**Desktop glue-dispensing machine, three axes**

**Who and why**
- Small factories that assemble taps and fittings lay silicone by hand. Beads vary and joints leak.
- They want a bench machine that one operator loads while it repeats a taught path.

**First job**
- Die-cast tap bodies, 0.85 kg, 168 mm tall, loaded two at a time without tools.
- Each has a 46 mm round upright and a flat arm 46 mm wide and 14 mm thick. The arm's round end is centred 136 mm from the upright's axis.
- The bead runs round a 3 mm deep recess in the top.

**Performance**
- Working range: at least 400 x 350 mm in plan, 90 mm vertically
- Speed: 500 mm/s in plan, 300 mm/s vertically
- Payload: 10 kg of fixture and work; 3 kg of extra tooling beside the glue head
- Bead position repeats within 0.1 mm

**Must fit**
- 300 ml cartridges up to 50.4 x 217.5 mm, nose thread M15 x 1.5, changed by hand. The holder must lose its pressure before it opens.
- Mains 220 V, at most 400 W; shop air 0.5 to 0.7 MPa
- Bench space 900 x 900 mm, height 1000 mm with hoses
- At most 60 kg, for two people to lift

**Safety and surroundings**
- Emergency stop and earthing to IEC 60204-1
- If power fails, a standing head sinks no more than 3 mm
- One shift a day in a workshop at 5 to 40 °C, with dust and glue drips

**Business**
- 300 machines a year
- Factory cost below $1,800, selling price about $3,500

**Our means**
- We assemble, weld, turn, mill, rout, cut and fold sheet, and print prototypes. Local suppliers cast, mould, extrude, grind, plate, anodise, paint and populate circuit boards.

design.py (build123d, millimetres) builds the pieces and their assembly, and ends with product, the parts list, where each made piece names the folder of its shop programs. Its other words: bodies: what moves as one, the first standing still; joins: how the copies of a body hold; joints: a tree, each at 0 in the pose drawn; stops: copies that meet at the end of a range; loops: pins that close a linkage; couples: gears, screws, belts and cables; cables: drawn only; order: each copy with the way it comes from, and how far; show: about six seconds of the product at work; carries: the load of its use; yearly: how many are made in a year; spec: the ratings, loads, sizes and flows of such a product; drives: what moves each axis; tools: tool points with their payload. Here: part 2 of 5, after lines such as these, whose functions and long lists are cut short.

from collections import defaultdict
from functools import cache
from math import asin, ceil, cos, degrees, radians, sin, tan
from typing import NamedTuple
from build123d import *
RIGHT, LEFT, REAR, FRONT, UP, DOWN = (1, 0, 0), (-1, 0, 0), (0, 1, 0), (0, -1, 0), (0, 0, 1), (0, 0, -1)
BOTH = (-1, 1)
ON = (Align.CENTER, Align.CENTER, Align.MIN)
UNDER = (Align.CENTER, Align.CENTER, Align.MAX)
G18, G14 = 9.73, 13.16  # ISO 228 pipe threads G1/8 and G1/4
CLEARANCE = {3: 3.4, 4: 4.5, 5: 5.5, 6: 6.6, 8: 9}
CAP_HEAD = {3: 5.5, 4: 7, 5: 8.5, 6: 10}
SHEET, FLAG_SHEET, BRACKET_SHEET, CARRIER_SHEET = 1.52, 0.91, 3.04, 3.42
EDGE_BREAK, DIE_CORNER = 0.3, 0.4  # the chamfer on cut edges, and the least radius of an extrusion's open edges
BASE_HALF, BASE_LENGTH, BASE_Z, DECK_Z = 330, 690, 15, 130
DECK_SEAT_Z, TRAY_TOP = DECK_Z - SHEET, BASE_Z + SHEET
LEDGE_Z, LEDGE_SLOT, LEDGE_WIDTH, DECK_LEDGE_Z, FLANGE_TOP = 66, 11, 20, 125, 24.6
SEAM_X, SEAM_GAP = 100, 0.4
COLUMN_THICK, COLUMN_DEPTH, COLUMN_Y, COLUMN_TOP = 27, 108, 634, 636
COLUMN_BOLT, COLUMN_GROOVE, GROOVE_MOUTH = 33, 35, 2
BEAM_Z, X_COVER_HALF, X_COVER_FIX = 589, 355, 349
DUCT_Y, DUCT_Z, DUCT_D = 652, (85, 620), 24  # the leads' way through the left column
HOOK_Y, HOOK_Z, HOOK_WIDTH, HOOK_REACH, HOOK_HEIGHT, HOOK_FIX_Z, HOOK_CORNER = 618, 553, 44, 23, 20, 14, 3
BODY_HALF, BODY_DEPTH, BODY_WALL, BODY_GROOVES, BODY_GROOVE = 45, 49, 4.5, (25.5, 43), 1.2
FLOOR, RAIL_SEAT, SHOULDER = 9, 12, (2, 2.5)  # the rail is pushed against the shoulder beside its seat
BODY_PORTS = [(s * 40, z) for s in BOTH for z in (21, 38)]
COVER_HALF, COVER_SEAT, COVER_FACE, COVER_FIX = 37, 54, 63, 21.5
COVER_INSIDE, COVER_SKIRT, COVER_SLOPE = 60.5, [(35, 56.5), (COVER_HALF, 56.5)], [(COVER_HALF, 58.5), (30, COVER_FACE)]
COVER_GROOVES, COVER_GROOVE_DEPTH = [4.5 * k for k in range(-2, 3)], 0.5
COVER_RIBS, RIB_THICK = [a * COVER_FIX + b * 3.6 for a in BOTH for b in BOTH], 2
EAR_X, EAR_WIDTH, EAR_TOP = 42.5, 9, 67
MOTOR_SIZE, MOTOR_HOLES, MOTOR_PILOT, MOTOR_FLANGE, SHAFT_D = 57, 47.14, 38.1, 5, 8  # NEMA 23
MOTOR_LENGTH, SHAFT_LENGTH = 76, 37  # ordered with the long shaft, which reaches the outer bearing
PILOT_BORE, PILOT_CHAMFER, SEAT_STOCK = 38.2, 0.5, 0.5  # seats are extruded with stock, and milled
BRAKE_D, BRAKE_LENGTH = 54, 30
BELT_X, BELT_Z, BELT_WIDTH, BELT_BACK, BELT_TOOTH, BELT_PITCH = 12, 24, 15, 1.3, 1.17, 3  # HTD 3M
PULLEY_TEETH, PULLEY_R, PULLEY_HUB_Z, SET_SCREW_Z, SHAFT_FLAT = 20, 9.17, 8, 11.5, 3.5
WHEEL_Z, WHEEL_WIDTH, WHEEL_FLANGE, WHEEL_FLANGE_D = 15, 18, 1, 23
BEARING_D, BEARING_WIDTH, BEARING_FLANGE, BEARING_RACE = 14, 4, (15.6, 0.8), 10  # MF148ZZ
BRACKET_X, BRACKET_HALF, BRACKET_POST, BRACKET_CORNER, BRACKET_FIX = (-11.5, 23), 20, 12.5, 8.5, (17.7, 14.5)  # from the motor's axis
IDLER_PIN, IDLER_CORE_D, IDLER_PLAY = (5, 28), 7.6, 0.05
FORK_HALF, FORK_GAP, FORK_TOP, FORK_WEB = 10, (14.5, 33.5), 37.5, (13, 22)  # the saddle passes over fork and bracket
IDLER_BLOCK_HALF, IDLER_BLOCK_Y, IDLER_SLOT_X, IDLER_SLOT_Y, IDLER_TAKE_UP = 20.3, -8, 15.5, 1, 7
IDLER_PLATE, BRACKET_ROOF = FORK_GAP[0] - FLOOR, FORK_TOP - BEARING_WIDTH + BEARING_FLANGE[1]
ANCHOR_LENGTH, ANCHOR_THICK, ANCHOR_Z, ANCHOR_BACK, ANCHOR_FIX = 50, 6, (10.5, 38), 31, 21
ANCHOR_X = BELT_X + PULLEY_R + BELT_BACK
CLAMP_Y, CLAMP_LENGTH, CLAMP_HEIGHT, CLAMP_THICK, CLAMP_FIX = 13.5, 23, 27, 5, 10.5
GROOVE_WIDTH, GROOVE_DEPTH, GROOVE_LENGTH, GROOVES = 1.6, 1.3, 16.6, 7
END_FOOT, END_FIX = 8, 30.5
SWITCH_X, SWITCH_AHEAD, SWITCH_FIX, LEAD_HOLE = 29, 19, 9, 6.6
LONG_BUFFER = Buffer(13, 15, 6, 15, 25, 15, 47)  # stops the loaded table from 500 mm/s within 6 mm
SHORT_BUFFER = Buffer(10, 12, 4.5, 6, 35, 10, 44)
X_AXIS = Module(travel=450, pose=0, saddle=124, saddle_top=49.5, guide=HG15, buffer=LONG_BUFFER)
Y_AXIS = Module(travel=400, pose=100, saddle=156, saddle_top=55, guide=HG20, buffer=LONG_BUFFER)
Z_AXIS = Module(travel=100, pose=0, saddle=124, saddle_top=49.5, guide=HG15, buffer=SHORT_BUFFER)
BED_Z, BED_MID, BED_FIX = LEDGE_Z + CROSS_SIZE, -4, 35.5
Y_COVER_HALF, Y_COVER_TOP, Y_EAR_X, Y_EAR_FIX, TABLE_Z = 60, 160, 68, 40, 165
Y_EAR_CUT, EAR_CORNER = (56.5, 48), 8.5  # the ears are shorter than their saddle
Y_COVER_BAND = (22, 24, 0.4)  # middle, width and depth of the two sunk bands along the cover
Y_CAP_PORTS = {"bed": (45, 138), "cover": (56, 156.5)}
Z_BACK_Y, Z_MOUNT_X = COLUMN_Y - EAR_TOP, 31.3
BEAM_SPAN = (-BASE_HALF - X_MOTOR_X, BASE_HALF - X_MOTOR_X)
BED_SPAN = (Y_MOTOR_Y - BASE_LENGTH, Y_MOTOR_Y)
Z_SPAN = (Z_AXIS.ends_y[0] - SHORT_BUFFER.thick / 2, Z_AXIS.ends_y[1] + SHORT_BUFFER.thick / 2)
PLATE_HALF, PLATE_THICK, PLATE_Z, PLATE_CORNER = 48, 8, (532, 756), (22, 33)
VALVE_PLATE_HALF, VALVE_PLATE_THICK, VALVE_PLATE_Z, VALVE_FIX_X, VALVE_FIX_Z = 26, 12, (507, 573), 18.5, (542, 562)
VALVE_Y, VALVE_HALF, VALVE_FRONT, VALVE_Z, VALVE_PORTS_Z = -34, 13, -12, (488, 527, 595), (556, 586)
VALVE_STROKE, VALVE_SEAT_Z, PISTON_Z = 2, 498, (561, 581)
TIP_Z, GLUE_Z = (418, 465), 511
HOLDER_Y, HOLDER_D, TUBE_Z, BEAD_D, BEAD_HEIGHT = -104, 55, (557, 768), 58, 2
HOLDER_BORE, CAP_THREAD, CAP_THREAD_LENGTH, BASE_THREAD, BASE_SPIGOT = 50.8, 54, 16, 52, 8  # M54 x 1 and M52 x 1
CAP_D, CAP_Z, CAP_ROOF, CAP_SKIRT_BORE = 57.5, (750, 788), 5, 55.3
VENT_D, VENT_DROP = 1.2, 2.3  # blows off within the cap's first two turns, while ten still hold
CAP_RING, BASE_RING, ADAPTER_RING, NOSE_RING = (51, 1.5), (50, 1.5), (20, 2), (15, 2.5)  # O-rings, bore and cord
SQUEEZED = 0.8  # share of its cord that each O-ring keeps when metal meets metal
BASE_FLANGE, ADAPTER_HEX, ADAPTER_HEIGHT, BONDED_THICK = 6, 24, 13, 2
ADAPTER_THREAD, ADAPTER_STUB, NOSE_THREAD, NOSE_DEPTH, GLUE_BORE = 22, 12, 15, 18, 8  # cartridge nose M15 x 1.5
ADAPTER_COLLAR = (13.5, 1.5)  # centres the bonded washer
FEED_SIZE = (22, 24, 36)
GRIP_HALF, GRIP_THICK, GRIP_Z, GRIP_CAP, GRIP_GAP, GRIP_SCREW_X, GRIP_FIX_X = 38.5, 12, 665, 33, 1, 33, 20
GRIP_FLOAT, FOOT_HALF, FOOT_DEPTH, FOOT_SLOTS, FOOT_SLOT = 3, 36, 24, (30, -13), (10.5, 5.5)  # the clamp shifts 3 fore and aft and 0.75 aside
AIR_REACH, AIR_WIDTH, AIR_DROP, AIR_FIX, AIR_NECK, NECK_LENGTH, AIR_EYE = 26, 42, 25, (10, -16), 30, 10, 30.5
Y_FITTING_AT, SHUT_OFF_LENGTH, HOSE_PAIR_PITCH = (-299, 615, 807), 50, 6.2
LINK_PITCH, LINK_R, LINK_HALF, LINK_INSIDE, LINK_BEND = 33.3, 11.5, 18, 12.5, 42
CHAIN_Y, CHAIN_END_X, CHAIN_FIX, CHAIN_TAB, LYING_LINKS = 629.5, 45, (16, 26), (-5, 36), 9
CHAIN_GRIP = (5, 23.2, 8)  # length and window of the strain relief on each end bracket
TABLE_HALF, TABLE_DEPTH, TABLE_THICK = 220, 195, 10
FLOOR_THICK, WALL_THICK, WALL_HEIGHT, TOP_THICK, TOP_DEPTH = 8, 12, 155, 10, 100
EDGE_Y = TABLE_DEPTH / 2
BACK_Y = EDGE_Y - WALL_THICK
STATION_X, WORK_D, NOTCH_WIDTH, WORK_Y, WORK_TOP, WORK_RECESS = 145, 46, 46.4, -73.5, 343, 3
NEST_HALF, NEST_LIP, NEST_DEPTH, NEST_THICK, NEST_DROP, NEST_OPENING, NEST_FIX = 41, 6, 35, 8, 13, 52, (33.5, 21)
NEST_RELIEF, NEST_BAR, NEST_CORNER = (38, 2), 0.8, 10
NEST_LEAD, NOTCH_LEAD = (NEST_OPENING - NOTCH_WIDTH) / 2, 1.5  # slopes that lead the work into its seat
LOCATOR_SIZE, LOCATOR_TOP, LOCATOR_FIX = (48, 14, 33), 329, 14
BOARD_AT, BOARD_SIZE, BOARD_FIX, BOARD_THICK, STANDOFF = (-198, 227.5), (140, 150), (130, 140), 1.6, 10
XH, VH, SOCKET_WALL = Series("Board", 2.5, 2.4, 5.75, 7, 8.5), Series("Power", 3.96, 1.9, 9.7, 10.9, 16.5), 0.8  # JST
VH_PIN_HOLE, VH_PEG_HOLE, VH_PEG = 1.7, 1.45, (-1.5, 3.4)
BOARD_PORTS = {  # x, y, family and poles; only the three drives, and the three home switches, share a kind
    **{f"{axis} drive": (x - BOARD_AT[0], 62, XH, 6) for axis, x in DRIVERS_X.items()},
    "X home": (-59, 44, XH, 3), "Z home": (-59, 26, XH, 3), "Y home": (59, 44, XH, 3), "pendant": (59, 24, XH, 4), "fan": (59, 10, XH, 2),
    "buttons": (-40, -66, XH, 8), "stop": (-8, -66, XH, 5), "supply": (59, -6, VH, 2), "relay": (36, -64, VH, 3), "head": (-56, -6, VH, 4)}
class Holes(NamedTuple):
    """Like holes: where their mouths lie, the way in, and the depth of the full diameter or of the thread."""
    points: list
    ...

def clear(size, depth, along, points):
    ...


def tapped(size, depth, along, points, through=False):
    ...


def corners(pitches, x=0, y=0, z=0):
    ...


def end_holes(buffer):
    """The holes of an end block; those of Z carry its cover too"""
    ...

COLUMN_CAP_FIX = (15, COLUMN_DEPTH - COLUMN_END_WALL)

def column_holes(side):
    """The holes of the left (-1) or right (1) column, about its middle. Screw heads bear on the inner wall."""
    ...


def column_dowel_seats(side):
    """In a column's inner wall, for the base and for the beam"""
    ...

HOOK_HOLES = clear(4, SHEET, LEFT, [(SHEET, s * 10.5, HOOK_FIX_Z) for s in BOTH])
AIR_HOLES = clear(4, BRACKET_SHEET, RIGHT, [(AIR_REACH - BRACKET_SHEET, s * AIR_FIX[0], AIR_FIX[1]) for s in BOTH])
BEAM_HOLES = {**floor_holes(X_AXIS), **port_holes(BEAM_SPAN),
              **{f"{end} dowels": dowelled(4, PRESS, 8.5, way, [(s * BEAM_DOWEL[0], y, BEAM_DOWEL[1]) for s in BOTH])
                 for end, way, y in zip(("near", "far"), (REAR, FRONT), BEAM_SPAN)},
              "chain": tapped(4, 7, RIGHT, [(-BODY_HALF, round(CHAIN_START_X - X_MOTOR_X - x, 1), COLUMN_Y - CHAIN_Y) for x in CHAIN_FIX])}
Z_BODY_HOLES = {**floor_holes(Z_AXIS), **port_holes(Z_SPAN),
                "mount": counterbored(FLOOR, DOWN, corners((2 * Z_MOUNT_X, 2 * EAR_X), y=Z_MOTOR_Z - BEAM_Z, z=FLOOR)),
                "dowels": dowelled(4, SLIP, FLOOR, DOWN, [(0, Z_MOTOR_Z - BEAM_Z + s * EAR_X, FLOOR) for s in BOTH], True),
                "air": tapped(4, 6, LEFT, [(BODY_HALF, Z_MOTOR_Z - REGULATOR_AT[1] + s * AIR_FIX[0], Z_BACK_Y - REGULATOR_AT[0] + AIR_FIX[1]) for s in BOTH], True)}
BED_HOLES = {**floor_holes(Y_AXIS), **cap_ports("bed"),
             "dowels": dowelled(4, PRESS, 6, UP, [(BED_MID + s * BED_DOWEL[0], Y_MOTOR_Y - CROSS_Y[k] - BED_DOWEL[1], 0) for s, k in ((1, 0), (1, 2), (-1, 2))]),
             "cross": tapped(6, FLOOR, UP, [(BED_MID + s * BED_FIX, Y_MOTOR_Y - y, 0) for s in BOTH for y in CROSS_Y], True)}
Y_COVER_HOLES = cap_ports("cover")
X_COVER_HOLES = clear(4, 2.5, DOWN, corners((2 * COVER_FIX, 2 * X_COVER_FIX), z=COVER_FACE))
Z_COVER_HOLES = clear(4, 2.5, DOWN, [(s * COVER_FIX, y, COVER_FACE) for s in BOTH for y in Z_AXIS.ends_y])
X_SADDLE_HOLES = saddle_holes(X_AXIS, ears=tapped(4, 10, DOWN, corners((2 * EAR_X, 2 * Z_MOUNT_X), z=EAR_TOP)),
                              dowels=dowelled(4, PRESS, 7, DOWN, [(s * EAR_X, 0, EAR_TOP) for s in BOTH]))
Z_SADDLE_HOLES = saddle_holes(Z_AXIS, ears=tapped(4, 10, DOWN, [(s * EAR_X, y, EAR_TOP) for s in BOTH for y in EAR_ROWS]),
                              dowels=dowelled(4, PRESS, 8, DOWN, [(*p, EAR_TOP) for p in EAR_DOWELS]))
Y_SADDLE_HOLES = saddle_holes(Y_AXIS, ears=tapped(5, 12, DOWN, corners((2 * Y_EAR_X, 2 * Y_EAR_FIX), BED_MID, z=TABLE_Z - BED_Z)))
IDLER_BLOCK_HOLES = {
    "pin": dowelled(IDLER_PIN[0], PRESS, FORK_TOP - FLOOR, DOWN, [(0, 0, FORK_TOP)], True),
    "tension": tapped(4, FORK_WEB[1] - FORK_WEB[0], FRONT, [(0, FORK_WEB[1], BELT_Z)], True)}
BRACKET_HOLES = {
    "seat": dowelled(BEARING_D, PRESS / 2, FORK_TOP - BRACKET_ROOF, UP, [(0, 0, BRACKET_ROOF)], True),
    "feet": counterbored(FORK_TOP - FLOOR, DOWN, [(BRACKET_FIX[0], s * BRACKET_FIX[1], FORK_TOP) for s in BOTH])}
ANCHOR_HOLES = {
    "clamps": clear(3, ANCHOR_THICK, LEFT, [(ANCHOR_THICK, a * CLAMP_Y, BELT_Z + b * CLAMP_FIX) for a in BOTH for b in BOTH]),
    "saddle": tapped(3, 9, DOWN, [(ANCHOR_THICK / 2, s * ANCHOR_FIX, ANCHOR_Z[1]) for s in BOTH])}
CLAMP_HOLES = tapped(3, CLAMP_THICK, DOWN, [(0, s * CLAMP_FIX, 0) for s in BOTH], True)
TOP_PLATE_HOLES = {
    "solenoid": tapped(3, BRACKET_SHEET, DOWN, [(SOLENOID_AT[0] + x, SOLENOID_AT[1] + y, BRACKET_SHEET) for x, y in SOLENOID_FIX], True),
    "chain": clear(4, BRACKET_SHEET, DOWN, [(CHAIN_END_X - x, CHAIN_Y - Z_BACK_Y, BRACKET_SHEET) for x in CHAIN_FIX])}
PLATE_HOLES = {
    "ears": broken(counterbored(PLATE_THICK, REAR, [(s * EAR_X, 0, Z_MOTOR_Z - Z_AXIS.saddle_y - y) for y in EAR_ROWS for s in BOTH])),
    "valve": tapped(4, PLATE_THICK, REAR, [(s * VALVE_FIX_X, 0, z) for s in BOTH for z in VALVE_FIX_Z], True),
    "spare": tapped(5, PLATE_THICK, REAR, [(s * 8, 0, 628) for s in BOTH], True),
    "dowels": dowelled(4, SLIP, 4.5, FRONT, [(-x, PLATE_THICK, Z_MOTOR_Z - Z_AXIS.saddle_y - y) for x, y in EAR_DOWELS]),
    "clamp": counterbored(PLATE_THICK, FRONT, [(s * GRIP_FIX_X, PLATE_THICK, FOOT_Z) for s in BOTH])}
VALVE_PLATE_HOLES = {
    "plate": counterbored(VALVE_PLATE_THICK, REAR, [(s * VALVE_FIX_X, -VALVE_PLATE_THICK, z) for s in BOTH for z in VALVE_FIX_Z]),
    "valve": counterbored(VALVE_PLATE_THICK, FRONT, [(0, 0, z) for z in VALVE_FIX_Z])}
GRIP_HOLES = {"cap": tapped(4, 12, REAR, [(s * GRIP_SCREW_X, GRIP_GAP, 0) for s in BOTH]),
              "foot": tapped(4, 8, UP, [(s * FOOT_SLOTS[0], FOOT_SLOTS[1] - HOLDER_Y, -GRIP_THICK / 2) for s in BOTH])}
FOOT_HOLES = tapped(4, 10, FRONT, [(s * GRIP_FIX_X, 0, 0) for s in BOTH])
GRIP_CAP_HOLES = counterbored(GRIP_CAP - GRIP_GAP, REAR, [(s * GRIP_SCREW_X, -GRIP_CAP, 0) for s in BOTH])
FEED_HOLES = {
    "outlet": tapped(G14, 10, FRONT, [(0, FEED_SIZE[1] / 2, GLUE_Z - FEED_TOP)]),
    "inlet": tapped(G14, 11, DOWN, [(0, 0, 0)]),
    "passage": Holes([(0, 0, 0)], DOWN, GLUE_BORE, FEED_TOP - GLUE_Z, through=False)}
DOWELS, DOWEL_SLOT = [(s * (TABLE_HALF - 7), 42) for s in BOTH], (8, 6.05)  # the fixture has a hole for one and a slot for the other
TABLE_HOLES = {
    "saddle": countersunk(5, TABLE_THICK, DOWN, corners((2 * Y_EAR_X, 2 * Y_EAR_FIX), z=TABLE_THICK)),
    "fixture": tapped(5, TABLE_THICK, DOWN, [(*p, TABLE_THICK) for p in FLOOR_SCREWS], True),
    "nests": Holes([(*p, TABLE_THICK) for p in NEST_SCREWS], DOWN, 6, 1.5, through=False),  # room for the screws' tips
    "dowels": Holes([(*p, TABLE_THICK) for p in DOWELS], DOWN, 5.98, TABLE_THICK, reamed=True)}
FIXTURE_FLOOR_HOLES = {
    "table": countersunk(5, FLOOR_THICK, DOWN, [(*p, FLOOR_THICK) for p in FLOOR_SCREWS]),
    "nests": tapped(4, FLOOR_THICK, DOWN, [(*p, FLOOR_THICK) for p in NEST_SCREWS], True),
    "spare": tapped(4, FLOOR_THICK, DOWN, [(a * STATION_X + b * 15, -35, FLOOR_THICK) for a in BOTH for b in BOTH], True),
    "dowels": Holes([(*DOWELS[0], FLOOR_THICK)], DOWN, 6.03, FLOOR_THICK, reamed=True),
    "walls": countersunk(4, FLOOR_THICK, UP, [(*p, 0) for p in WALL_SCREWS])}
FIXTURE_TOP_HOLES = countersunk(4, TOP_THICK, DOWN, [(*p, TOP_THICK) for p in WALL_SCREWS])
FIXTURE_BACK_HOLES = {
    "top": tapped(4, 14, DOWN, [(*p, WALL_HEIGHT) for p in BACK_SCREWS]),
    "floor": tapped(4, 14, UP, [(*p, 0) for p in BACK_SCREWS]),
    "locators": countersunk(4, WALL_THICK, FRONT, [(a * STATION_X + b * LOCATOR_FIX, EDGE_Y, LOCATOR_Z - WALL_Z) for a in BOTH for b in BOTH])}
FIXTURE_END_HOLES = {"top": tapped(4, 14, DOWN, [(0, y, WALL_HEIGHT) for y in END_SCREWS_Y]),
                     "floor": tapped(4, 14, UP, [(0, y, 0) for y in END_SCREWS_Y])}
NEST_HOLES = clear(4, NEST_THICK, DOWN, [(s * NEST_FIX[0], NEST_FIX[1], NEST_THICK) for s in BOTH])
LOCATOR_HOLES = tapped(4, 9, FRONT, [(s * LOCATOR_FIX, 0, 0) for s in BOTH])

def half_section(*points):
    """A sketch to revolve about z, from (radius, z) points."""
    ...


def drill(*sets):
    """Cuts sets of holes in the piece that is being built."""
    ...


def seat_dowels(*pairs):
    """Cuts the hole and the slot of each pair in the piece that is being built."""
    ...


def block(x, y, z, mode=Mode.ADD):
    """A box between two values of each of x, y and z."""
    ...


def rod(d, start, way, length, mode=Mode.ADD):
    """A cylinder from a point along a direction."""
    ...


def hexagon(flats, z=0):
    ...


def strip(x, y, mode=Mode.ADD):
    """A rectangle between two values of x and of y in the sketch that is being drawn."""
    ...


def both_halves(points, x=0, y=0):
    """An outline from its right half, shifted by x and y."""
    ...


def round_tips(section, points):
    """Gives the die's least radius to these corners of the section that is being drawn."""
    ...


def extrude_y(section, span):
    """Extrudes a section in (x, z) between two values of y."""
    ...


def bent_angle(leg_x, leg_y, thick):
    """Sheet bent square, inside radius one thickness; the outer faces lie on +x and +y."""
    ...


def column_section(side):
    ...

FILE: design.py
def column(side):
    with BuildPart() as post:
        extrude(Plane.XY.offset(BASE_Z) * column_section(side), COLUMN_TOP - BASE_Z)
        drill(*column_holes(side).values())
        seat_dowels(*column_dowel_seats(side))
    return post.part


def make_left_column():
    return column(-1)


def make_right_column():
    return column(1)


def make_column_cap():
    with BuildPart() as cap:
        with BuildSketch():
            RectangleRounded(COLUMN_THICK, COLUMN_DEPTH, 1.5)
            with GridLocations(*COLUMN_CAP_FIX, 2, 2):
                Circle(CLEARANCE[3] / 2, mode=Mode.SUBTRACT)
        extrude(amount=SHEET)
    return cap.part


def make_pendant_hook():
    with BuildPart() as hook:
        extrude_y(bent_angle(HOOK_REACH, HOOK_HEIGHT, SHEET), (-HOOK_WIDTH / 2, HOOK_WIDTH / 2))
        fillet(hook.edges().filter_by(Axis.Z).group_by(Axis.X)[-1] + hook.edges().filter_by(Axis.X).group_by(Axis.Z)[-1], HOOK_CORNER)
        drill(HOOK_HOLES)
    return hook.part


def make_air_bracket():
    section = Location((AIR_REACH, BRACKET_SHEET), 180) * bent_angle(AIR_REACH + AIR_WIDTH / 2, AIR_DROP + BRACKET_SHEET, BRACKET_SHEET)
    with BuildPart() as bracket:
        extrude_y(section, (-AIR_WIDTH / 2, AIR_WIDTH / 2))
        fillet(bracket.edges().filter_by(Axis.Z).group_by(Axis.X)[0], AIR_NECK / 2)
        Hole(AIR_EYE / 2)
        drill(AIR_HOLES)
    return bracket.part


# ================================================================ belt modules
def rail_pad(axis, stock):
    strip(axis.pad, (FLOOR, RAIL_SEAT + stock))
    strip((axis.pad[0], axis.rail_edge + stock), (RAIL_SEAT, RAIL_SEAT + SHOULDER[1]))


def block_seat(axis, edge, stock):
    """Sinks the guide blocks' seat into a saddle, from its edge to the shoulder that the blocks are pushed against."""
    strip((edge, axis.block_edge - stock), (FLOOR, axis.block_top - stock), Mode.SUBTRACT)


def body_section(stock=0):
    """The trough of X and Z; stock is what the rail seat has before it is milled."""
    inner = BODY_HALF - BODY_WALL
    with BuildSketch() as section:
        strip((-BODY_HALF, BODY_HALF), (0, BODY_DEPTH))
        fillet(section.vertices(), 1.5)
        strip((-inner, inner), (FLOOR, BODY_DEPTH), Mode.SUBTRACT)
        with Locations([Location((inner if x > 0 else -inner, z), 90 if x > 0 else -90) for x, z in BODY_PORTS]):
            Polygon((-6, 0), (6, 0), (3.5, 5), (-3.5, 5), align=None)
        with Locations(BODY_PORTS):
            Circle(2.1, mode=Mode.SUBTRACT)
        with Locations([(s * BODY_HALF, z) for s in BOTH for z in BODY_GROOVES]):
            Rectangle(BODY_GROOVE, BODY_GROOVE, mode=Mode.SUBTRACT)
        round_tips(section, [(a * BODY_HALF, z + b * BODY_GROOVE / 2) for a in BOTH for z in BODY_GROOVES for b in BOTH]
                   + [(s * inner, BODY_DEPTH) for s in BOTH])
        rail_pad(X_AXIS, stock)
    return section.sketch


def bed_section(stock=0):
    """The trough of Y, whose wings lie flush in the deck."""
    outline = [(47, BED_Z), (SEAM_X - 2, 121), (SEAM_X + 2, DECK_LEDGE_Z), (SEAM_X + LEDGE_WIDTH, DECK_LEDGE_Z),
               (SEAM_X + LEDGE_WIDTH, DECK_SEAT_Z), (SEAM_X, DECK_SEAT_Z), (SEAM_X, DECK_Z), (48, DECK_Z), (48, 141.5), (42, 141.5), (42, BED_Z + FLOOR)]
    with BuildSketch() as section:
        Polygon(*both_halves(outline, BED_MID, -BED_Z), align=None)
        for s in BOTH:
            Polygon(*[(BED_MID + s * x, z) for x, z in ((47, 4), (92, 26), (92, 30.5), (47, 30.5))][::s], align=None, mode=Mode.SUBTRACT)
        rail_pad(Y_AXIS, stock)
    return section.sketch


def trough(section, axis, span, holes):
    r = PILOT_BORE / 2
    with BuildPart() as body:
        extrude_y(section, span)
        for y in axis.ends_y:  # seats of the end blocks
            block(axis.pad, (y - axis.buffer.seat / 2, y + axis.buffer.seat / 2), (FLOOR, RAIL_SEAT + SHOULDER[1]), Mode.SUBTRACT)
        pilot = Pos(BELT_X, 0) * half_section((0, 0), (r + PILOT_CHAMFER, 0), (r, PILOT_CHAMFER), (r, FLOOR), (0, FLOOR))  # NEMA 23 pilot
        revolve(pilot, Axis((BELT_X, 0, 0), UP), mode=Mode.SUBTRACT)
        drill(*holes.values())
    return body.part


def make_x_beam():
    return trough(body_section(), X_AXIS, BEAM_SPAN, BEAM_HOLES)


def make_y_bed():
    return trough(bed_section(), Y_AXIS, BED_SPAN, BED_HOLES)


def make_z_body():
    return trough(body_section(), Z_AXIS, Z_SPAN, Z_BODY_HOLES)


def cover_section():
    """The ribbed cover of X and Z."""
    with BuildSketch() as section:
        Polygon(*both_halves([(29.5, COVER_INSIDE), (35, 57), *COVER_SKIRT, *COVER_SLOPE]), align=None)
        for x in COVER_RIBS:
            strip((x - RIB_THICK / 2, x + RIB_THICK / 2), (COVER_SEAT, COVER_INSIDE + 0.5))
        with Locations([(x, COVER_FACE) for x in COVER_GROOVES]):
            Rectangle(GROOVE_MOUTH, 2 * COVER_GROOVE_DEPTH, mode=Mode.SUBTRACT)
        round_tips(section, both_halves(COVER_SKIRT) + [(x + s * GROOVE_MOUTH / 2, COVER_FACE) for x in COVER_GROOVES for s in BOTH])
    return section.sketch


def make_x_cover():
    with BuildPart() as cover:
        extrude_y(cover_section(), (-X_COVER_HALF, X_COVER_HALF))
        drill(X_COVER_HOLES)
    return cover.part


def make_z_cover():
    with BuildPart() as cover:
        extrude_y(cover_section(), Z_SPAN)
        drill(Z_COVER_HOLES)
    return cover.part


def y_cover_section():
    outline = [(51, 157.5), (52.5, 153), (57.5, 153), (57.5, 147), (Y_COVER_HALF, 147), (Y_COVER_HALF, Y_COVER_TOP)]
    with BuildSketch() as section:
        Polygon(*both_halves(outline, BED_MID, -BED_Z), align=None)
        fillet(section.vertices().group_by(Axis.Y)[-1], 1.5)
        with Locations([(BED_MID + s * Y_COVER_BAND[0], Y_COVER_TOP - BED_Z) for s in BOTH]):
            Rectangle(Y_COVER_BAND[1], 2 * Y_COVER_BAND[2], mode=Mode.SUBTRACT)
    return section.sketch


def make_y_cover():
    with BuildPart() as cover:
        extrude_y(y_cover_section(), BED_SPAN)
        drill(*Y_COVER_HOLES.values())
    return cover.part


def make_y_cap():
    with BuildPart() as cap:
        with BuildSketch() as outline:
            strip((-Y_COVER_HALF, Y_COVER_HALF), (1, Y_COVER_TOP - DECK_Z))
            fillet(outline.vertices(), 1.5)
            RectangleRounded(82, 7, 1, mode=Mode.SUBTRACT)
            with Locations([(s * x, z - DECK_Z) for x, z in Y_CAP_PORTS.values() for s in BOTH]):
                Circle(CLEARANCE[3] / 2, mode=Mode.SUBTRACT)
        extrude(amount=SHEET)
    return cap.part


def z_cap_outline(tab=0):
    with BuildSketch() as outline:
        Polygon(*both_halves([(COVER_HALF - 5, -COVER_FACE), (BODY_HALF, -COVER_SEAT), (BODY_HALF, 0)]), align=None)
        if tab:
            strip(CHAIN_TAB, (0, tab))
        fillet(outline.vertices(), 1.5)
        with Locations([(x, -z) for x, z in BODY_PORTS]):
            Circle(CLEARANCE[5] / 2, mode=Mode.SUBTRACT)
    return outline.sketch


def make_z_bottom_cap():
    with BuildPart() as cap:
        extrude(z_cap_outline(), SHEET)
    return cap.part


def make_z_top_plate():
    with BuildPart() as plate:
        extrude(z_cap_outline(CHAIN_Y + LINK_HALF - Z_BACK_Y), BRACKET_SHEET)  # the tab carries the chain's moving end
        drill(*TOP_PLATE_HOLES.values())
    return plate.part


def saddle_section(stock=0):
    """The saddle of X and Z: its ears pass between trough and cover. Stock is left on the seat and on the ears."""
    ear = (EAR_X - EAR_WIDTH / 2, EAR_X + EAR_WIDTH / 2)
    outline = [(34.5, ANCHOR_Z[1] - stock), (34.5, 42.2), (39.5, 44.7), (39.5, BODY_DEPTH + 1), (ear[1], BODY_DEPTH + 1),
               (ear[1], EAR_TOP + stock), (ear[0], EAR_TOP + stock), (ear[0], 55.5), (34.5, 52), (34.5, X_AXIS.saddle_top)]
    with BuildSketch() as section:
        Polygon(*both_halves(outline), align=None)
        block_seat(X_AXIS, -COVER_HALF, stock)
    return section.sketch


def y_saddle_section(stock=0):
    """The saddle of Y winds over the bed's walls and under the cover's skirts"""
    seat, top = BED_Z + Y_AXIS.block_top - SHOULDER[0], BED_Z + Y_AXIS.saddle_top
    outline = [(41, seat), (41, 142.5), (49, 142.5), (49, DECK_Z + 2), (Y_EAR_X + 6.5, DECK_Z + 2), (Y_EAR_X + 6.5, TABLE_Z + stock),
               (Y_EAR_X - 6.5, TABLE_Z + stock), (Y_EAR_X - 6.5, 143), (56.5, 143), (56.5, top)]
    with BuildSketch() as section:
        Polygon(*both_halves(outline, BED_MID, -BED_Z), align=None)
        strip((ANCHOR_X - 2, ANCHOR_X + ANCHOR_THICK + 2), (ANCHOR_Z[1] - stock, seat - BED_Z))
        block_seat(Y_AXIS, BED_MID - 42, stock)
    return section.sketch


def make_x_saddle():
    with BuildPart() as saddle:
        extrude_y(saddle_section(), X_AXIS.saddle_span)
        for s in BOTH:  # the ears end flush with the Z body
            block((-EAR_TOP, EAR_TOP), sorted((s * BODY_HALF, s * X_AXIS.saddle)), (X_AXIS.saddle_top, EAR_TOP), Mode.SUBTRACT)
        drill(*X_SADDLE_HOLES.values())
    return saddle.part


def make_y_saddle():
    with BuildPart() as saddle:
        extrude_y(y_saddle_section(), Y_AXIS.saddle_span)
        with BuildSketch():
            with Locations(corners([2 * reach + Y_AXIS.saddle for reach in Y_EAR_CUT], BED_MID)):
                RectangleRounded(Y_AXIS.saddle, Y_AXIS.saddle, EAR_CORNER)
        extrude(amount=TABLE_Z - BED_Z, mode=Mode.SUBTRACT)
        drill(*Y_SADDLE_HOLES.values())
    return saddle.part


def make_z_saddle():
    with BuildPart() as saddle:
        extrude_y(saddle_section(), Z_AXIS.saddle_span)
        drill(*Z_SADDLE_HOLES.values())
    return saddle.part


def make_end_block(buffer=LONG_BUFFER):
    foot = FLOOR + END_FOOT
    with BuildPart() as end:
        with BuildSketch(Plane.XZ) as outline:
            Polygon(*both_halves([(34.5, FLOOR), (34.5, foot), (22, foot), (22, 30), (26.5, 38), (26.5, COVER_SEAT)]), align=None)
            fillet(outline.vertices().filter_by(lambda v: abs(v.X) < 23), 4.5)
        extrude(amount=buffer.thick / 2, both=True)
        drill(*end_holes(buffer).values())
    return end.part


def make_z_end_block():
    return make_end_block(SHORT_BUFFER)


def make_idler_block():  # a fork that holds both ends of the idler's pin
    length = (IDLER_BLOCK_Y, FORK_WEB[1])
    with BuildPart() as slide:
        block((-IDLER_BLOCK_HALF, IDLER_BLOCK_HALF), length, (FLOOR, FORK_GAP[0]))
        block((-FORK_HALF, FORK_HALF), FORK_WEB, FORK_GAP)
        block((-FORK_HALF, FORK_HALF), length, (FORK_GAP[1], FORK_TOP))
        with BuildSketch(Plane.XY.offset(FLOOR)):
            with Locations([(s * IDLER_SLOT_X, IDLER_SLOT_Y) for s in BOTH]):
                SlotCenterToCenter(IDLER_TAKE_UP, CLEARANCE[4], rotation=90)
        extrude(amount=IDLER_PLATE, mode=Mode.SUBTRACT)
        drill(*IDLER_BLOCK_HOLES.values())
    return slide.part


def make_pulley_bracket():
    """Carries the bearing beyond the pulley, which takes most of the belt's pull off the motor.
    It finds its place on the shaft, and is screwed down before the belt is tensioned"""
    with BuildPart() as bracket:
        block(BRACKET_X, (-BRACKET_HALF, BRACKET_HALF), (FLOOR, FORK_TOP))
        with BuildSketch(Plane.XY.offset(FLOOR)):
            with Locations((BRACKET_POST, -BRACKET_POST)):
                RectangleRounded(3 * BRACKET_HALF, 3 * BRACKET_HALF, BRACKET_CORNER, align=(Align.MAX, Align.MIN))
        extrude(amount=BRACKET_ROOF - FLOOR, mode=Mode.SUBTRACT)
        drill(*BRACKET_HOLES.values())
    return bracket.part


def make_belt_anchor():
    with BuildPart() as anchor:
        block((0, ANCHOR_THICK), (-ANCHOR_LENGTH / 2, ANCHOR_LENGTH / 2), ANCHOR_Z)
        drill(*ANCHOR_HOLES.values())
    return anchor.part


def make_belt_clamp():  # grooved for an HTD 3M belt
    with BuildPart() as clamp:
        Box(CLAMP_LENGTH, CLAMP_HEIGHT, CLAMP_THICK, align=UNDER)
        with BuildSketch():
            with GridLocations(BELT_PITCH, 0, GROOVES, 1):
                SlotOverall(GROOVE_LENGTH, GROOVE_WIDTH, rotation=90)
        extrude(amount=-GROOVE_DEPTH, mode=Mode.SUBTRACT)
        drill(CLAMP_HOLES)
    return clamp.part


def make_home_flag():
    with BuildPart() as flag:
        with BuildSketch() as outline:
            strip((-CLAMP_Y - 6, -CLAMP_Y + 6), (-CLAMP_HEIGHT / 2, CLAMP_HEIGHT / 2))
            strip((-ANCHOR_LENGTH / 2 - SWITCH_AHEAD - 3, -CLAMP_Y), (-5, 5))
            fillet(outline.vertices(), 1)
            with Locations([(-CLAMP_Y, s * CLAMP_FIX) for s in BOTH]):
                Circle(CLEARANCE[3] / 2, mode=Mode.SUBTRACT)
        extrude(amount=FLAG_SHEET)
    return flag.part

# ================================================================ head
def make_tool_plate():
    outline = [(PLATE_HALF - PLATE_CORNER[0], PLATE_Z[0]), (PLATE_HALF, PLATE_Z[0] + PLATE_CORNER[1]), (PLATE_HALF, PLATE_Z[1])]
    with BuildPart() as plate:
        with BuildSketch(Plane.XZ):
            Polygon(*both_halves(outline), align=None)
        extrude(amount=-PLATE_THICK)
        drill(*PLATE_HOLES.values())
    return plate.part


def make_valve_plate():
    with BuildPart() as plate:
        block((-VALVE_PLATE_HALF, VALVE_PLATE_HALF), (-VALVE_PLATE_THICK, 0), VALVE_PLATE_Z)
        drill(*VALVE_PLATE_HOLES.values())
    return plate.part


def make_holder_clamp():
    with BuildPart() as clamp:
        block((-GRIP_HALF, GRIP_HALF), (GRIP_GAP, -HOLDER_Y - GRIP_FLOAT), (-GRIP_THICK / 2, GRIP_THICK / 2))
        Hole(HOLDER_D / 2)
        drill(*GRIP_HOLES.values())
    return clamp.part


def make_clamp_foot():  # the clamp lies on it, and follows the holder to where the tightened glue line has put it
    with BuildPart() as foot:
        block((-FOOT_HALF, FOOT_HALF), (-FOOT_DEPTH, 0), (-GRIP_THICK / 2, GRIP_THICK / 2))
        with BuildSketch():
            with Locations([(s * FOOT_SLOTS[0], FOOT_SLOTS[1]) for s in BOTH]):
                SlotOverall(*FOOT_SLOT, rotation=90)
        extrude(amount=GRIP_THICK, both=True, mode=Mode.SUBTRACT)
        drill(FOOT_HOLES)
    return foot.part


def make_clamp_cap():
    with BuildPart() as cap:
        block((-GRIP_HALF, GRIP_HALF), (-GRIP_CAP, -GRIP_GAP), (-GRIP_THICK / 2, GRIP_THICK / 2))
        Hole(HOLDER_D / 2)
        drill(GRIP_CAP_HOLES)
    return cap.part


TUBE_LENGTH = TUBE_Z[1] - TUBE_Z[0]
BEAD_Z = GRIP_Z + GRIP_THICK / 2 + 0.5 - TUBE_Z[0]  # clear of the clamp: the glue line sets the height
CAP_HEIGHT = CAP_Z[1] - CAP_Z[0]
CAP_SKIRT = TUBE_Z[1] - CAP_THREAD_LENGTH - CAP_Z[0]  # its floor stops on the tube's shoulder
CAP_PLAIN, RELIEF, FINE_RELIEF, UNDERCUT = 5.5, 3.15, 2, 0.4  # plain bore ahead of the cap's thread, and the threads' run-outs
TUBE_CHAMFER, BASE_CHAMFER, END_CHAMFER, GLAND_CHAMFER = 0.4, 0.8, 1, 0.3
CAP_SHOULDER = TUBE_Z[1] + SQUEEZED * CAP_RING[1] - CAP_Z[0]
TUBE_GLAND = (BASE_THREAD - 2 * BASE_CHAMFER + 2 * SQUEEZED * BASE_RING[1], 2.2)  # bores that shut an O-ring in a thread's run-out
BASE_GLAND = (ADAPTER_THREAD - 2 * END_CHAMFER + 2 * SQUEEZED * ADAPTER_RING[1], 3)
NOSE_GLAND = (ADAPTER_THREAD + UNDERCUT, SQUEEZED * NOSE_RING[1])  # the ring lies under the cartridge's shoulder, and seals however the nose is cut
CAP_VENT = Holes([(0, CAP_D / 2, CAP_SHOULDER - VENT_DROP)], FRONT, VENT_D, (CAP_D - CAP_THREAD) / 2)


def gland(d, depth, z=0):
    """Cuts an O-ring's bore, with its lead-in, upward from a face."""
    outline = half_section((0, z), (d / 2 + GLAND_CHAMFER, z), (d / 2, z + GLAND_CHAMFER), (d / 2, z + depth), (0, z + depth))
    revolve(outline, Axis.Z, mode=Mode.SUBTRACT)


def make_holder_tube():
    with BuildPart() as tube:
        Cylinder(HOLDER_D / 2, TUBE_LENGTH - CAP_THREAD_LENGTH, align=ON)
        Cylinder(CAP_THREAD / 2, TUBE_LENGTH, align=ON)
        chamfer(tube.edges().group_by(Axis.Z)[-1], TUBE_CHAMFER)
        rod(BEAD_D, (0, 0, BEAD_Z), UP, BEAD_HEIGHT)
        rims = tube.edges().filter_by(GeomType.CIRCLE)
        chamfer(rims.group_by(SortBy.RADIUS)[-1] + rims.group_by(Axis.Z)[0], EDGE_BREAK)
        Hole(HOLDER_BORE / 2)
        Cylinder(BASE_THREAD / 2, BASE_SPIGOT, align=ON, mode=Mode.SUBTRACT)
        rod(BASE_THREAD + UNDERCUT, (0, 0, BASE_SPIGOT), UP, RELIEF, Mode.SUBTRACT)
        gland(*TUBE_GLAND)
    return tube.part


def make_holder_cap():
    with BuildPart() as cap:
        Cylinder(CAP_D / 2, CAP_HEIGHT, align=ON)
        chamfer(cap.edges().group_by(Axis.Z)[-1], END_CHAMFER)
        Cylinder(CAP_SKIRT_BORE / 2, CAP_SKIRT, align=ON, mode=Mode.SUBTRACT)
        Cylinder((CAP_THREAD + UNDERCUT) / 2, CAP_PLAIN, align=ON, mode=Mode.SUBTRACT)
        Cylinder(CAP_THREAD / 2, CAP_SHOULDER, align=ON, mode=Mode.SUBTRACT)
        rod(CAP_THREAD + UNDERCUT, (0, 0, CAP_SHOULDER), DOWN, RELIEF, Mode.SUBTRACT)
        Cylinder((HOLDER_BORE + UNDERCUT) / 2, CAP_HEIGHT - CAP_ROOF, align=ON, mode=Mode.SUBTRACT)
        Hole(G18 / 2)
        drill(CAP_VENT)
    return cap.part


def make_holder_base():
    with BuildPart() as base:
        Cylinder(HOLDER_D / 2, BASE_FLANGE, align=UNDER)
        Cylinder(BASE_THREAD / 2 - BASE_CHAMFER, FINE_RELIEF, align=ON)
        rod(BASE_THREAD, (0, 0, FINE_RELIEF), UP, BASE_SPIGOT - FINE_RELIEF)
        rims = base.edges().group_by(Axis.Z)
        chamfer(rims[0] + rims[-1], BASE_CHAMFER)
        Hole(ADAPTER_THREAD / 2)
        gland(*BASE_GLAND, -BASE_FLANGE)
        rod(NOSE_GLAND[0], (0, 0, BASE_SPIGOT), DOWN, NOSE_GLAND[1], Mode.SUBTRACT)
    return base.part


def make_outlet_adapter():
    top = ADAPTER_HEIGHT + ADAPTER_STUB
    with BuildPart() as adapter:
        extrude(hexagon(ADAPTER_HEX), ADAPTER_HEIGHT)
        rod(ADAPTER_COLLAR[0], (0, 0, 0), DOWN, ADAPTER_COLLAR[1])
        for thread, z, way, length in ((ADAPTER_THREAD, ADAPTER_HEIGHT, 1, ADAPTER_STUB), (G14, -ADAPTER_COLLAR[1], -1, ADAPTER_STUB - ADAPTER_COLLAR[1])):
            rod(thread - 2 * END_CHAMFER, (0, 0, z), (0, 0, way), RELIEF)
            rod(thread, (0, 0, z + way * RELIEF), (0, 0, way), length - RELIEF)
        rims = adapter.edges().group_by(Axis.Z)
        chamfer(rims[0] + rims[-1], END_CHAMFER)
        Hole(GLUE_BORE / 2)
        rod(NOSE_THREAD, (0, 0, top), DOWN, NOSE_DEPTH, Mode.SUBTRACT)
        rod(NOSE_THREAD + UNDERCUT, (0, 0, top - NOSE_DEPTH), UP, RELIEF, Mode.SUBTRACT)
    return adapter.part


def make_feed_block():
    with BuildPart() as feed:
        Box(*FEED_SIZE, align=UNDER)
        drill(*FEED_HOLES.values())
    return feed.part


# ================================================================ table and fixture
def make_table():
    with BuildPart() as table:
        Box(2 * TABLE_HALF, TABLE_DEPTH, TABLE_THICK, align=ON)
        drill(*TABLE_HOLES.values())
    return table.part


def notches(centre_y):
    """A notch at each station, open to the front."""
    with BuildSketch() as sketch:
        with Locations([(s * STATION_X, centre_y - TOP_DEPTH / 2) for s in BOTH]):
            SlotCenterToCenter(TOP_DEPTH, NOTCH_WIDTH, rotation=90)
    return sketch.sketch


def sunk(opening, thick, lead):
    """Cuts an opening through a plate that stands on z = 0, with a slope of 45 degrees round its mouth."""
    extrude(opening, thick, mode=Mode.SUBTRACT)
    extrude(Pos(0, 0, thick - lead) * opening, lead, taper=-45, mode=Mode.SUBTRACT)


def make_fixture_floor():
    with BuildPart() as floor:
        Box(2 * TABLE_HALF, TABLE_DEPTH, FLOOR_THICK, align=ON)
        sunk(notches(WORK_Y), FLOOR_THICK, NOTCH_LEAD)
        with BuildSketch():
            with Locations(DOWELS[1]):
                SlotOverall(*DOWEL_SLOT)
        extrude(amount=FLOOR_THICK, mode=Mode.SUBTRACT)
        drill(*FIXTURE_FLOOR_HOLES.values())
    return floor.part


def make_fixture_top():
    with BuildPart() as top:
        block((-TABLE_HALF, TABLE_HALF), (EDGE_Y - TOP_DEPTH, EDGE_Y), (0, TOP_THICK))
        sunk(notches(BACK_Y - NOTCH_WIDTH / 2), TOP_THICK, NOTCH_LEAD)
        drill(FIXTURE_TOP_HOLES)
    return top.part


def make_fixture_back():
    with BuildPart() as back:
        block((WALL_THICK - TABLE_HALF, TABLE_HALF - WALL_THICK), (BACK_Y, EDGE_Y), (0, WALL_HEIGHT))
        drill(*FIXTURE_BACK_HOLES.values())
    return back.part


def make_fixture_end():
    with BuildPart() as end:
        block((-WALL_THICK / 2, WALL_THICK / 2), (EDGE_Y - TOP_DEPTH, EDGE_Y), (0, WALL_HEIGHT))
        drill(*FIXTURE_END_HOLES.values())
    return end.part


def nest_opening():
    with BuildSketch() as opening:
        with Locations((0, NEST_DEPTH + NEST_BAR)):
            RectangleRounded(NOTCH_WIDTH, 2 * NEST_DEPTH, NEST_CORNER)
    return opening.sketch


def make_nest():
    """Hooks over the fixture's front edge and shuts the notch that the work stands in."""
    with BuildPart() as nest:
        block((-NEST_HALF, NEST_HALF), (-NEST_LIP, NEST_DEPTH), (0, NEST_THICK))
        sunk(nest_opening(), NEST_THICK, NEST_LEAD)
        block((-NEST_HALF, NEST_HALF), (-NEST_LIP, 0), (-NEST_DROP, 0))
        block((-NEST_RELIEF[0] / 2, NEST_RELIEF[0] / 2), (-NEST_LIP, 0), (-NEST_DROP, NEST_RELIEF[1] - NEST_DROP), Mode.SUBTRACT)
        drill(NEST_HOLES)
    return nest.part


def make_locator():
    with BuildPart() as locator:
        Box(*LOCATOR_SIZE, align=(Align.CENTER, Align.MAX, Align.CENTER))
        drill(LOCATOR_HOLES)
    return locator.part


def make_motion_board():
    with BuildPart() as board:
        with BuildSketch():
            Rectangle(*BOARD_SIZE)
            with Locations((0, 0), *corners(BOARD_FIX)):
                Circle(1.6, mode=Mode.SUBTRACT)
            for x, y, _, poles in (port for port in BOARD_PORTS.values() if VH in port):  # pins and peg of a JST VH socket
                with Locations((x, y)):
                    with GridLocations(VH.pitch, 0, poles, 1):
                        Circle(VH_PIN_HOLE / 2, mode=Mode.SUBTRACT)
                    with Locations((VH_PEG[0] - VH.pitch * (poles - 1) / 2, VH_PEG[1])):
                        Circle(VH_PEG_HOLE / 2, mode=Mode.SUBTRACT)
        extrude(amount=BOARD_THICK)
    return board.part


# ================================================================ bought: fasteners
def shank(d, length):
    return [(0, -length), (0.38 * d, -length), (d / 2, 0.12 * d - length)]


@cache
def make_cap_screw(d, length):
    r = CAP_HEAD[d] / 2
    with BuildPart() as screw:
        revolve(half_section(*shank(d, length), (d / 2, 0), (r, 0), (r, 0.9 * d), (0.9 * r, d), (0, d)), Axis.Z)
        extrude(hexagon({3: 2.5, 4: 3, 5: 4, 6: 5}[d], d), -0.55 * d, mode=Mode.SUBTRACT)
    return screw.part


@cache
def make_button_screw(d, length):
    r, high = 0.95 * d, 0.55 * d
    with BuildPart() as screw:
        with BuildSketch(Plane.XZ):
            with BuildLine():
                Polyline((0.42 * r, high), (0, high), *shank(d, length), (d / 2, 0), (r, 0), (r, 0.15 * high))
                RadiusArc((r, 0.15 * high), (0.42 * r, high), -1.3 * r)
            make_face()
        revolve(axis=Axis.Z)
        extrude(hexagon({3: 2, 4: 2.5, 5: 3}[d], high), -0.35 * d, mode=Mode.SUBTRACT)
    return screw.part


@cache
def make_countersunk_screw(d, length):
    with BuildPart() as screw:
        revolve(half_section(*shank(d, length), (d / 2, -0.62 * d), (1.12 * d, 0), (0, 0)), Axis.Z)
        extrude(hexagon({4: 2.5, 5: 3}[d]), -0.44 * d, mode=Mode.SUBTRACT)
    return screw.part


@cache
def make_hexagon_screw(d, length):
    with BuildPart() as screw:
        revolve(half_section(*shank(d, length), (d / 2, 0), (0, 0)), Axis.Z)
        extrude(hexagon(CAP_HEAD[d]), 2)
    return screw.part


def make_set_screw():
    with BuildPart() as screw:
        revolve(half_section(*shank(4, 5), (2, 0), (0, 0)), Axis.Z)
        extrude(hexagon(2), -2, mode=Mode.SUBTRACT)
    return screw.part


def make_nut(d, flats, height):
    with BuildPart() as nut:
        extrude(hexagon(flats), height)
        Hole(d / 2)
    return nut.part


def make_lock_nut(d, flats, height):
    with BuildPart() as nut:
        extrude(hexagon(flats), 0.8 * d)
        with Locations((0, 0, height)):
            Cone(0.47 * flats, 0.4 * flats, height - 0.8 * d, align=UNDER)
        Hole(d / 2)
    return nut.part


def make_o_ring(bore, cord):
    with BuildPart() as ring:
        Torus((bore + cord) / 2, cord / 2)
    return ring.part


def make_ring(bore, d, height):
    with BuildPart() as ring:
        Cylinder(d / 2, height, align=ON)
        Hole(bore / 2)
    return ring.part


def make_slot_nut():
    """Its shoulders bear under the slot's lips, at z = 0."""
    with BuildPart() as nut:
        Box(16, 10.5, 4.5, align=UNDER)
        Box(16, 6, 1.5, align=ON)
        rod(7, (0, 0, 0), UP, 1.5, Mode.SUBTRACT)
        Hole(3)
    return nut.part


def make_clinch_nut():
    with BuildPart() as nut:
        Cylinder(3.95, 2, align=ON)
        Cylinder(2.7, 0.9, align=UNDER)
        Hole(2)
    return nut.part


def make_stud():
    with BuildPart() as stud:
        Cylinder(2, 12, align=ON)
        chamfer(stud.edges().group_by(Axis.Z)[-1], 0.45)
    return stud.part


def make_dowel(d, length):
    with BuildPart() as dowel:
        Cylinder(d / 2, length, align=ON)
        chamfer(dowel.edges().filter_by(GeomType.CIRCLE), d / 10)
    return dowel.part


def make_foot():
    with BuildPart() as foot:
        Cone(17, 14, BASE_Z, align=ON)
        fillet(foot.edges().group_by(Axis.Z)[-1], 2)
        Cylinder(4, 10, align=UNDER)
    return foot.part


def make_grommet(wall):
    with BuildPart() as grommet:
        Cylinder(DUCT_D / 2 + 2, 1.5, align=ON)
        Cylinder(DUCT_D / 2, wall, align=UNDER)
        with Locations((0, 0, -wall)):
            Cone(DUCT_D / 2 - 0.3, DUCT_D / 2 + 0.5, 1.5, align=UNDER)
        Hole(DUCT_D / 2 - 1.5)
    return grommet.part


def make_lead_bush():  # rubber, 0.4 larger than its hole
    with BuildPart() as bush:
        Cylinder(LEAD_HOLE / 2 + 1, 1, align=ON)
        Cylinder(LEAD_HOLE / 2 + 0.2, FLOOR - 0.2, align=UNDER)
        Hole(2.3)
    return bush.part


def make_cable_tie():
    """Holds the air tube to the back of the left column."""
    x, y = COLUMN_THICK / 2, COLUMN_DEPTH / 2
    with BuildSketch() as bundle:
        Polygon(*both_halves([(x, -y), (x, y), (3, y + 9)]), align=None)
        fillet(bundle.vertices(), 1.5)
    with BuildPart() as tie:
        with BuildSketch():
            offset(bundle.sketch, 1.2)
            add(bundle.sketch, mode=Mode.SUBTRACT)
        extrude(amount=2.4, both=True)
        block((-x - 6, -x - 0.5), (y - 12, y - 4), (-4, 4))
    return tie.part


def make_hose_tie():
    with BuildPart() as tie:
        with BuildSketch():
            SlotCenterToCenter(HOSE_PAIR_PITCH, 7.6)
            SlotCenterToCenter(HOSE_PAIR_PITCH, 5.6, mode=Mode.SUBTRACT)
        extrude(amount=1.25, both=True)
        block((-10, -6.5), (-2, 2), (-2.2, 2.2))
    return tie.part


# ================================================================ bought: guides and drives
def rail_section(guide, play=0):
    half, top = guide.width / 2 + play, guide.height + play
    with BuildSketch() as section:
        Polygon(*both_halves([(half, 0), (half, guide.height - 10), (half - 2, guide.height - 8), (half - 2, guide.height - 6),
                              (half, guide.height - 4), (half, top - 1.5), (half - 1.5, top)]), align=None)
    return section.sketch


def make_rail(axis):
    guide = axis.guide
    mouths = [(0, y, guide.height) for y in axis.rail_holes]
    with BuildPart() as rail:
        extrude_y(rail_section(guide), (-axis.rail_length / 2, axis.rail_length / 2))
        drill(Holes(mouths, DOWN, CLEARANCE[guide.screw], guide.height, bore=(2 * guide.screw - 0.5, guide.height - guide.grip)))
    return rail.part


def block_holes(guide):
    return tapped(guide.screw, guide.thread, DOWN, corners(guide.pattern, z=guide.top))


def make_guide_block(guide):
    half, length = guide.block_width / 2, guide.block_length / 2
    with BuildPart() as runner:
        block((-half, half), (11 - length, length - 11), (4.5, guide.top))
        block((0.5 - half, half - 0.5), (-length, length), (4.5, guide.top - 1))  # end caps and wipers
        extrude(Plane.XZ * rail_section(guide, 0.03), length, both=True, mode=Mode.SUBTRACT)
        drill(block_holes(guide))
    return runner.part


@cache
def make_motor(length=MOTOR_LENGTH):
    with BuildPart() as motor:
        with BuildSketch():
            RectangleRounded(MOTOR_SIZE, MOTOR_SIZE, 4)
            with GridLocations(MOTOR_HOLES, MOTOR_HOLES, 2, 2):
                Circle(2.5, mode=Mode.SUBTRACT)
        extrude(amount=-MOTOR_FLANGE)
        with BuildSketch():
            Rectangle(MOTOR_SIZE, MOTOR_SIZE)
            with GridLocations(MOTOR_SIZE, MOTOR_SIZE, 2, 2):
                RectangleRounded(20, 20, 5, mode=Mode.SUBTRACT)
        extrude(amount=-length)
        Cylinder(MOTOR_PILOT / 2, 1.6, align=ON)
        block((-8, 8), (MOTOR_SIZE / 2, MOTOR_SIZE / 2 + 6), (5 - length, 15 - length))  # keyed socket
        rod(35.6, (0, 0, -9.95), DOWN, length - 19.9, Mode.SUBTRACT)
        rod(SHAFT_D + 0.06, (0, 0, 2), DOWN, length, Mode.SUBTRACT)
    return motor.part


@cache
def make_rotor(length=MOTOR_LENGTH):
    flats = (PULLEY_HUB_Z - 1, WHEEL_Z + 1)
    with BuildPart() as rotor:
        rod(SHAFT_D, (0, 0, SHAFT_LENGTH), DOWN, SHAFT_LENGTH + length - 3)
        chamfer(rotor.edges().group_by(Axis.Z)[-1], 0.4)
        rod(35, (0, 0, -10), DOWN, length - 20)
        block((SHAFT_FLAT, 5), (-5, 5), flats, Mode.SUBTRACT)
        block((-5, 5), (SHAFT_FLAT, 5), flats, Mode.SUBTRACT)
    return rotor.part


def make_bearing_outer_ring():
    with BuildPart() as ring:
        Cylinder(BEARING_D / 2, BEARING_WIDTH, align=ON)
        Cylinder(BEARING_FLANGE[0] / 2, BEARING_FLANGE[1], align=ON)
        Hole(BEARING_RACE / 2 + 0.05)
    return ring.part


def make_brake():
    with BuildPart() as brake:
        Cylinder(BRAKE_D / 2, BRAKE_LENGTH, align=UNDER)
        fillet(brake.edges().group_by(Axis.Z)[0], 2)
    return brake.part


PULLEY_HOLES = [tapped(4, 5.5, LEFT, [(9, 0, SET_SCREW_Z)], True), tapped(4, 5.5, FRONT, [(0, 9, SET_SCREW_Z)], True)]


def toothed_wheel():
    """The teeth and flanges of pulley and idler."""
    with BuildPart() as wheel:
        with BuildSketch(Plane.XY.offset(WHEEL_Z)):
            Circle(PULLEY_R)
            with PolarLocations(PULLEY_R, PULLEY_TEETH):
                SlotOverall(2.6, 1.9, mode=Mode.SUBTRACT)
        extrude(amount=WHEEL_WIDTH)
        with Locations((0, 0, WHEEL_Z), (0, 0, WHEEL_Z + WHEEL_WIDTH - WHEEL_FLANGE)):
            Cylinder(WHEEL_FLANGE_D / 2, WHEEL_FLANGE, align=ON)
    return wheel.part


def make_pulley():
    with BuildPart() as pulley:
        add(toothed_wheel())
        rod(18, (0, 0, PULLEY_HUB_Z), UP, WHEEL_Z - PULLEY_HUB_Z)
        Hole(SHAFT_D / 2 + 0.01)
        drill(*PULLEY_HOLES)
    return pulley.part


def make_idler():
    with BuildPart() as idler:
        add(toothed_wheel())
        Hole(IDLER_CORE_D / 2 + 0.05)
    return idler.part


def make_idler_core():  # the inner rings of its two bearings, with their spacers
    with BuildPart() as core:
        rod(IDLER_CORE_D, (0, 0, FORK_GAP[0] + IDLER_PLAY), UP, FORK_GAP[1] - FORK_GAP[0] - 2 * IDLER_PLAY)
        rod(IDLER_PIN[0], (0, 0, FLOOR), UP, FORK_TOP, Mode.SUBTRACT)
    return core.part


def make_belt(axis):
    """Open belt whose two ends meet under the anchor; drawn as a loop with straight-sided teeth"""
    span, step, tip = axis.idler_y, 360 // PULLEY_TEETH, PULLEY_R - BELT_TOOTH
    run, wrap = range(BELT_PITCH, int(span) - 1, BELT_PITCH), range(0, 181, step)
    teeth = [(y, 0) for y in run] + [(span, turn) for turn in wrap] + [(y, 180) for y in reversed(run)] + [(0, 180 + turn) for turn in wrap]
    flanks = [Vector(PULLEY_R, -0.8), Vector(tip, -0.45), Vector(tip, 0.45), Vector(PULLEY_R, 0.8)]
    inside = Wire.make_polygon([point.rotate(Axis.Z, turn) + (0, y) for y, turn in teeth for point in flanks])
    with BuildSketch() as back:
        with Locations((0, span / 2)):
            SlotCenterToCenter(span, 2 * (PULLEY_R + BELT_BACK), rotation=90)
    with BuildPart() as belt:
        extrude(Pos(0, 0, -BELT_WIDTH / 2) * Face(back.wire(), [inside]), BELT_WIDTH, dir=UP, clean=False)
    return belt.part


def make_bumper(buffer):
    with BuildPart() as bumper:
        Cylinder(buffer.d / 2, buffer.bumper, align=ON)
        fillet(bumper.edges().group_by(Axis.Z)[-1], 1)
        Cylinder(2, 7, align=UNDER)
    return bumper.part


def make_home_switch():
    with BuildPart() as switch:
        Box(11, 25, 3, align=ON)
        Box(11, 6, 18, align=ON)
        block((-1.6, 1.6), (-3, 3), (8, 18), Mode.SUBTRACT)
        drill(clear(3, 3, UP, [(0, s * SWITCH_FIX, 0) for s in BOTH]))
    return switch.part


def post_hole(length):
    return tapped(4, 8, DOWN, [(0, 0, length)])


def make_stop_post(length):
    with BuildPart() as post:
        extrude(hexagon(8), length)
        Cylinder(2, 7, align=UNDER)
        drill(post_hole(length))
    return post.part


# ================================================================ bought: drag chain
def link_cheek(round_end, hollow_end):
    """One layer of a link's side in (x, z): round about one pivot, and clear of its neighbour at the other."""
    with BuildSketch(Plane.XZ) as cheek:
        strip(sorted((round_end, hollow_end + (8 if hollow_end < round_end else -8))), (-LINK_R, LINK_R))
        with Locations((round_end, 0)):
            Circle(LINK_R)
        with Locations((hollow_end, 0)):
            Circle(LINK_R + 0.2, mode=Mode.SUBTRACT)
    return cheek.sketch


def link_sides(eyes=True, pins=True):
    """Both sides of a link: outer cheeks with eyes at x = 0, inner cheeks with pins one pitch on."""
    for s in BOTH:
        block((12, LINK_PITCH - 12), sorted((s * LINK_INSIDE, s * LINK_HALF)), (-LINK_R, LINK_R))
        if eyes:
            extrude(Pos(0, s * LINK_HALF) * link_cheek(0, LINK_PITCH), 2.65, dir=(0, -s, 0))
            rod(6.2, (0, s * LINK_HALF, 0), (0, -s, 0), 3, Mode.SUBTRACT)
        if pins:
            extrude(Pos(0, s * LINK_INSIDE) * link_cheek(LINK_PITCH, 0), 2.65, dir=(0, s, 0))
            rod(6, (LINK_PITCH, s * LINK_INSIDE, 0), (0, s, 0), 5)


def make_chain_link():
    inside = (-LINK_INSIDE, LINK_INSIDE)
    with BuildPart() as link:
        block((0.4, LINK_PITCH - 0.4), (0.2 - LINK_INSIDE, LINK_INSIDE - 0.2), (-LINK_R, 2.2 - LINK_R))  # closed outer face
        block((10, LINK_PITCH - 6), inside, (-LINK_R, 2.2 - LINK_R))
        block((10.5, LINK_PITCH - 10.5), inside, (LINK_R - 2.2, LINK_R))  # crossbar
        link_sides()
    return link.part


def strain_relief(x):
    """The clamp that grips leads and tube on an end bracket; its two halves are drawn as one"""
    with Locations((x, 0, 0)):
        Box(CHAIN_GRIP[0], 2 * LINK_HALF, 2 * LINK_R)
        Box(*CHAIN_GRIP, mode=Mode.SUBTRACT)


def make_chain_fixed_end():
    with BuildPart() as end:
        block((2, LINK_PITCH - 12), (-LINK_HALF, LINK_HALF), (-LINK_R, 2.5 - LINK_R))
        link_sides(eyes=False)
        strain_relief(0)
        drill(clear(4, 2.5, UP, [(LINK_PITCH - x, 0, -LINK_R) for x in CHAIN_FIX]))
    return end.part


def make_chain_moving_end():
    with BuildPart() as end:
        block((12, LINK_PITCH - 2), (-LINK_HALF, LINK_HALF), (LINK_R - 2.5, LINK_R))
        link_sides(pins=False)
        strain_relief(LINK_PITCH)
        drill(clear(4, 2.5, DOWN, [(x, 0, LINK_R) for x in CHAIN_FIX]))
    return end.part


# ================================================================ bought: glue and air
VALVE_DEPTH = (VALVE_FRONT, -VALVE_Y - VALVE_PLATE_THICK)
VALVE_FIXINGS = tapped(4, 9, FRONT, [(0, VALVE_DEPTH[1], z) for z in VALVE_FIX_Z], True)
VALVE_PORTS = tapped(5, 6, REAR, [(0, VALVE_FRONT, z) for z in VALVE_PORTS_Z], True)
VALVE_INLET = tapped(G14, 9, REAR, [(0, VALVE_FRONT, GLUE_Z)], True)


def make_valve_cylinder():
    with BuildPart() as cylinder:
        block((-VALVE_HALF, VALVE_HALF), VALVE_DEPTH, VALVE_Z[1:])
        chamfer(cylinder.edges().filter_by(Axis.Z), 2)
        rod(10, (0, 0, VALVE_Z[2]), UP, 4)  # stroke screw
        drill(Holes(corners((16, 16), z=VALVE_Z[2]), DOWN, 5, 1.5))
        rod(14, (0, 0, VALVE_PORTS_Z[0] - 4), UP, 38, Mode.SUBTRACT)
        rod(18.06, (0, 0, PISTON_Z[0] - VALVE_STROKE), UP, 23, Mode.SUBTRACT)
        rod(4.06, (0, 0, VALVE_Z[1]), UP, 30, Mode.SUBTRACT)
        drill(VALVE_FIXINGS, VALVE_PORTS)
    return cylinder.part
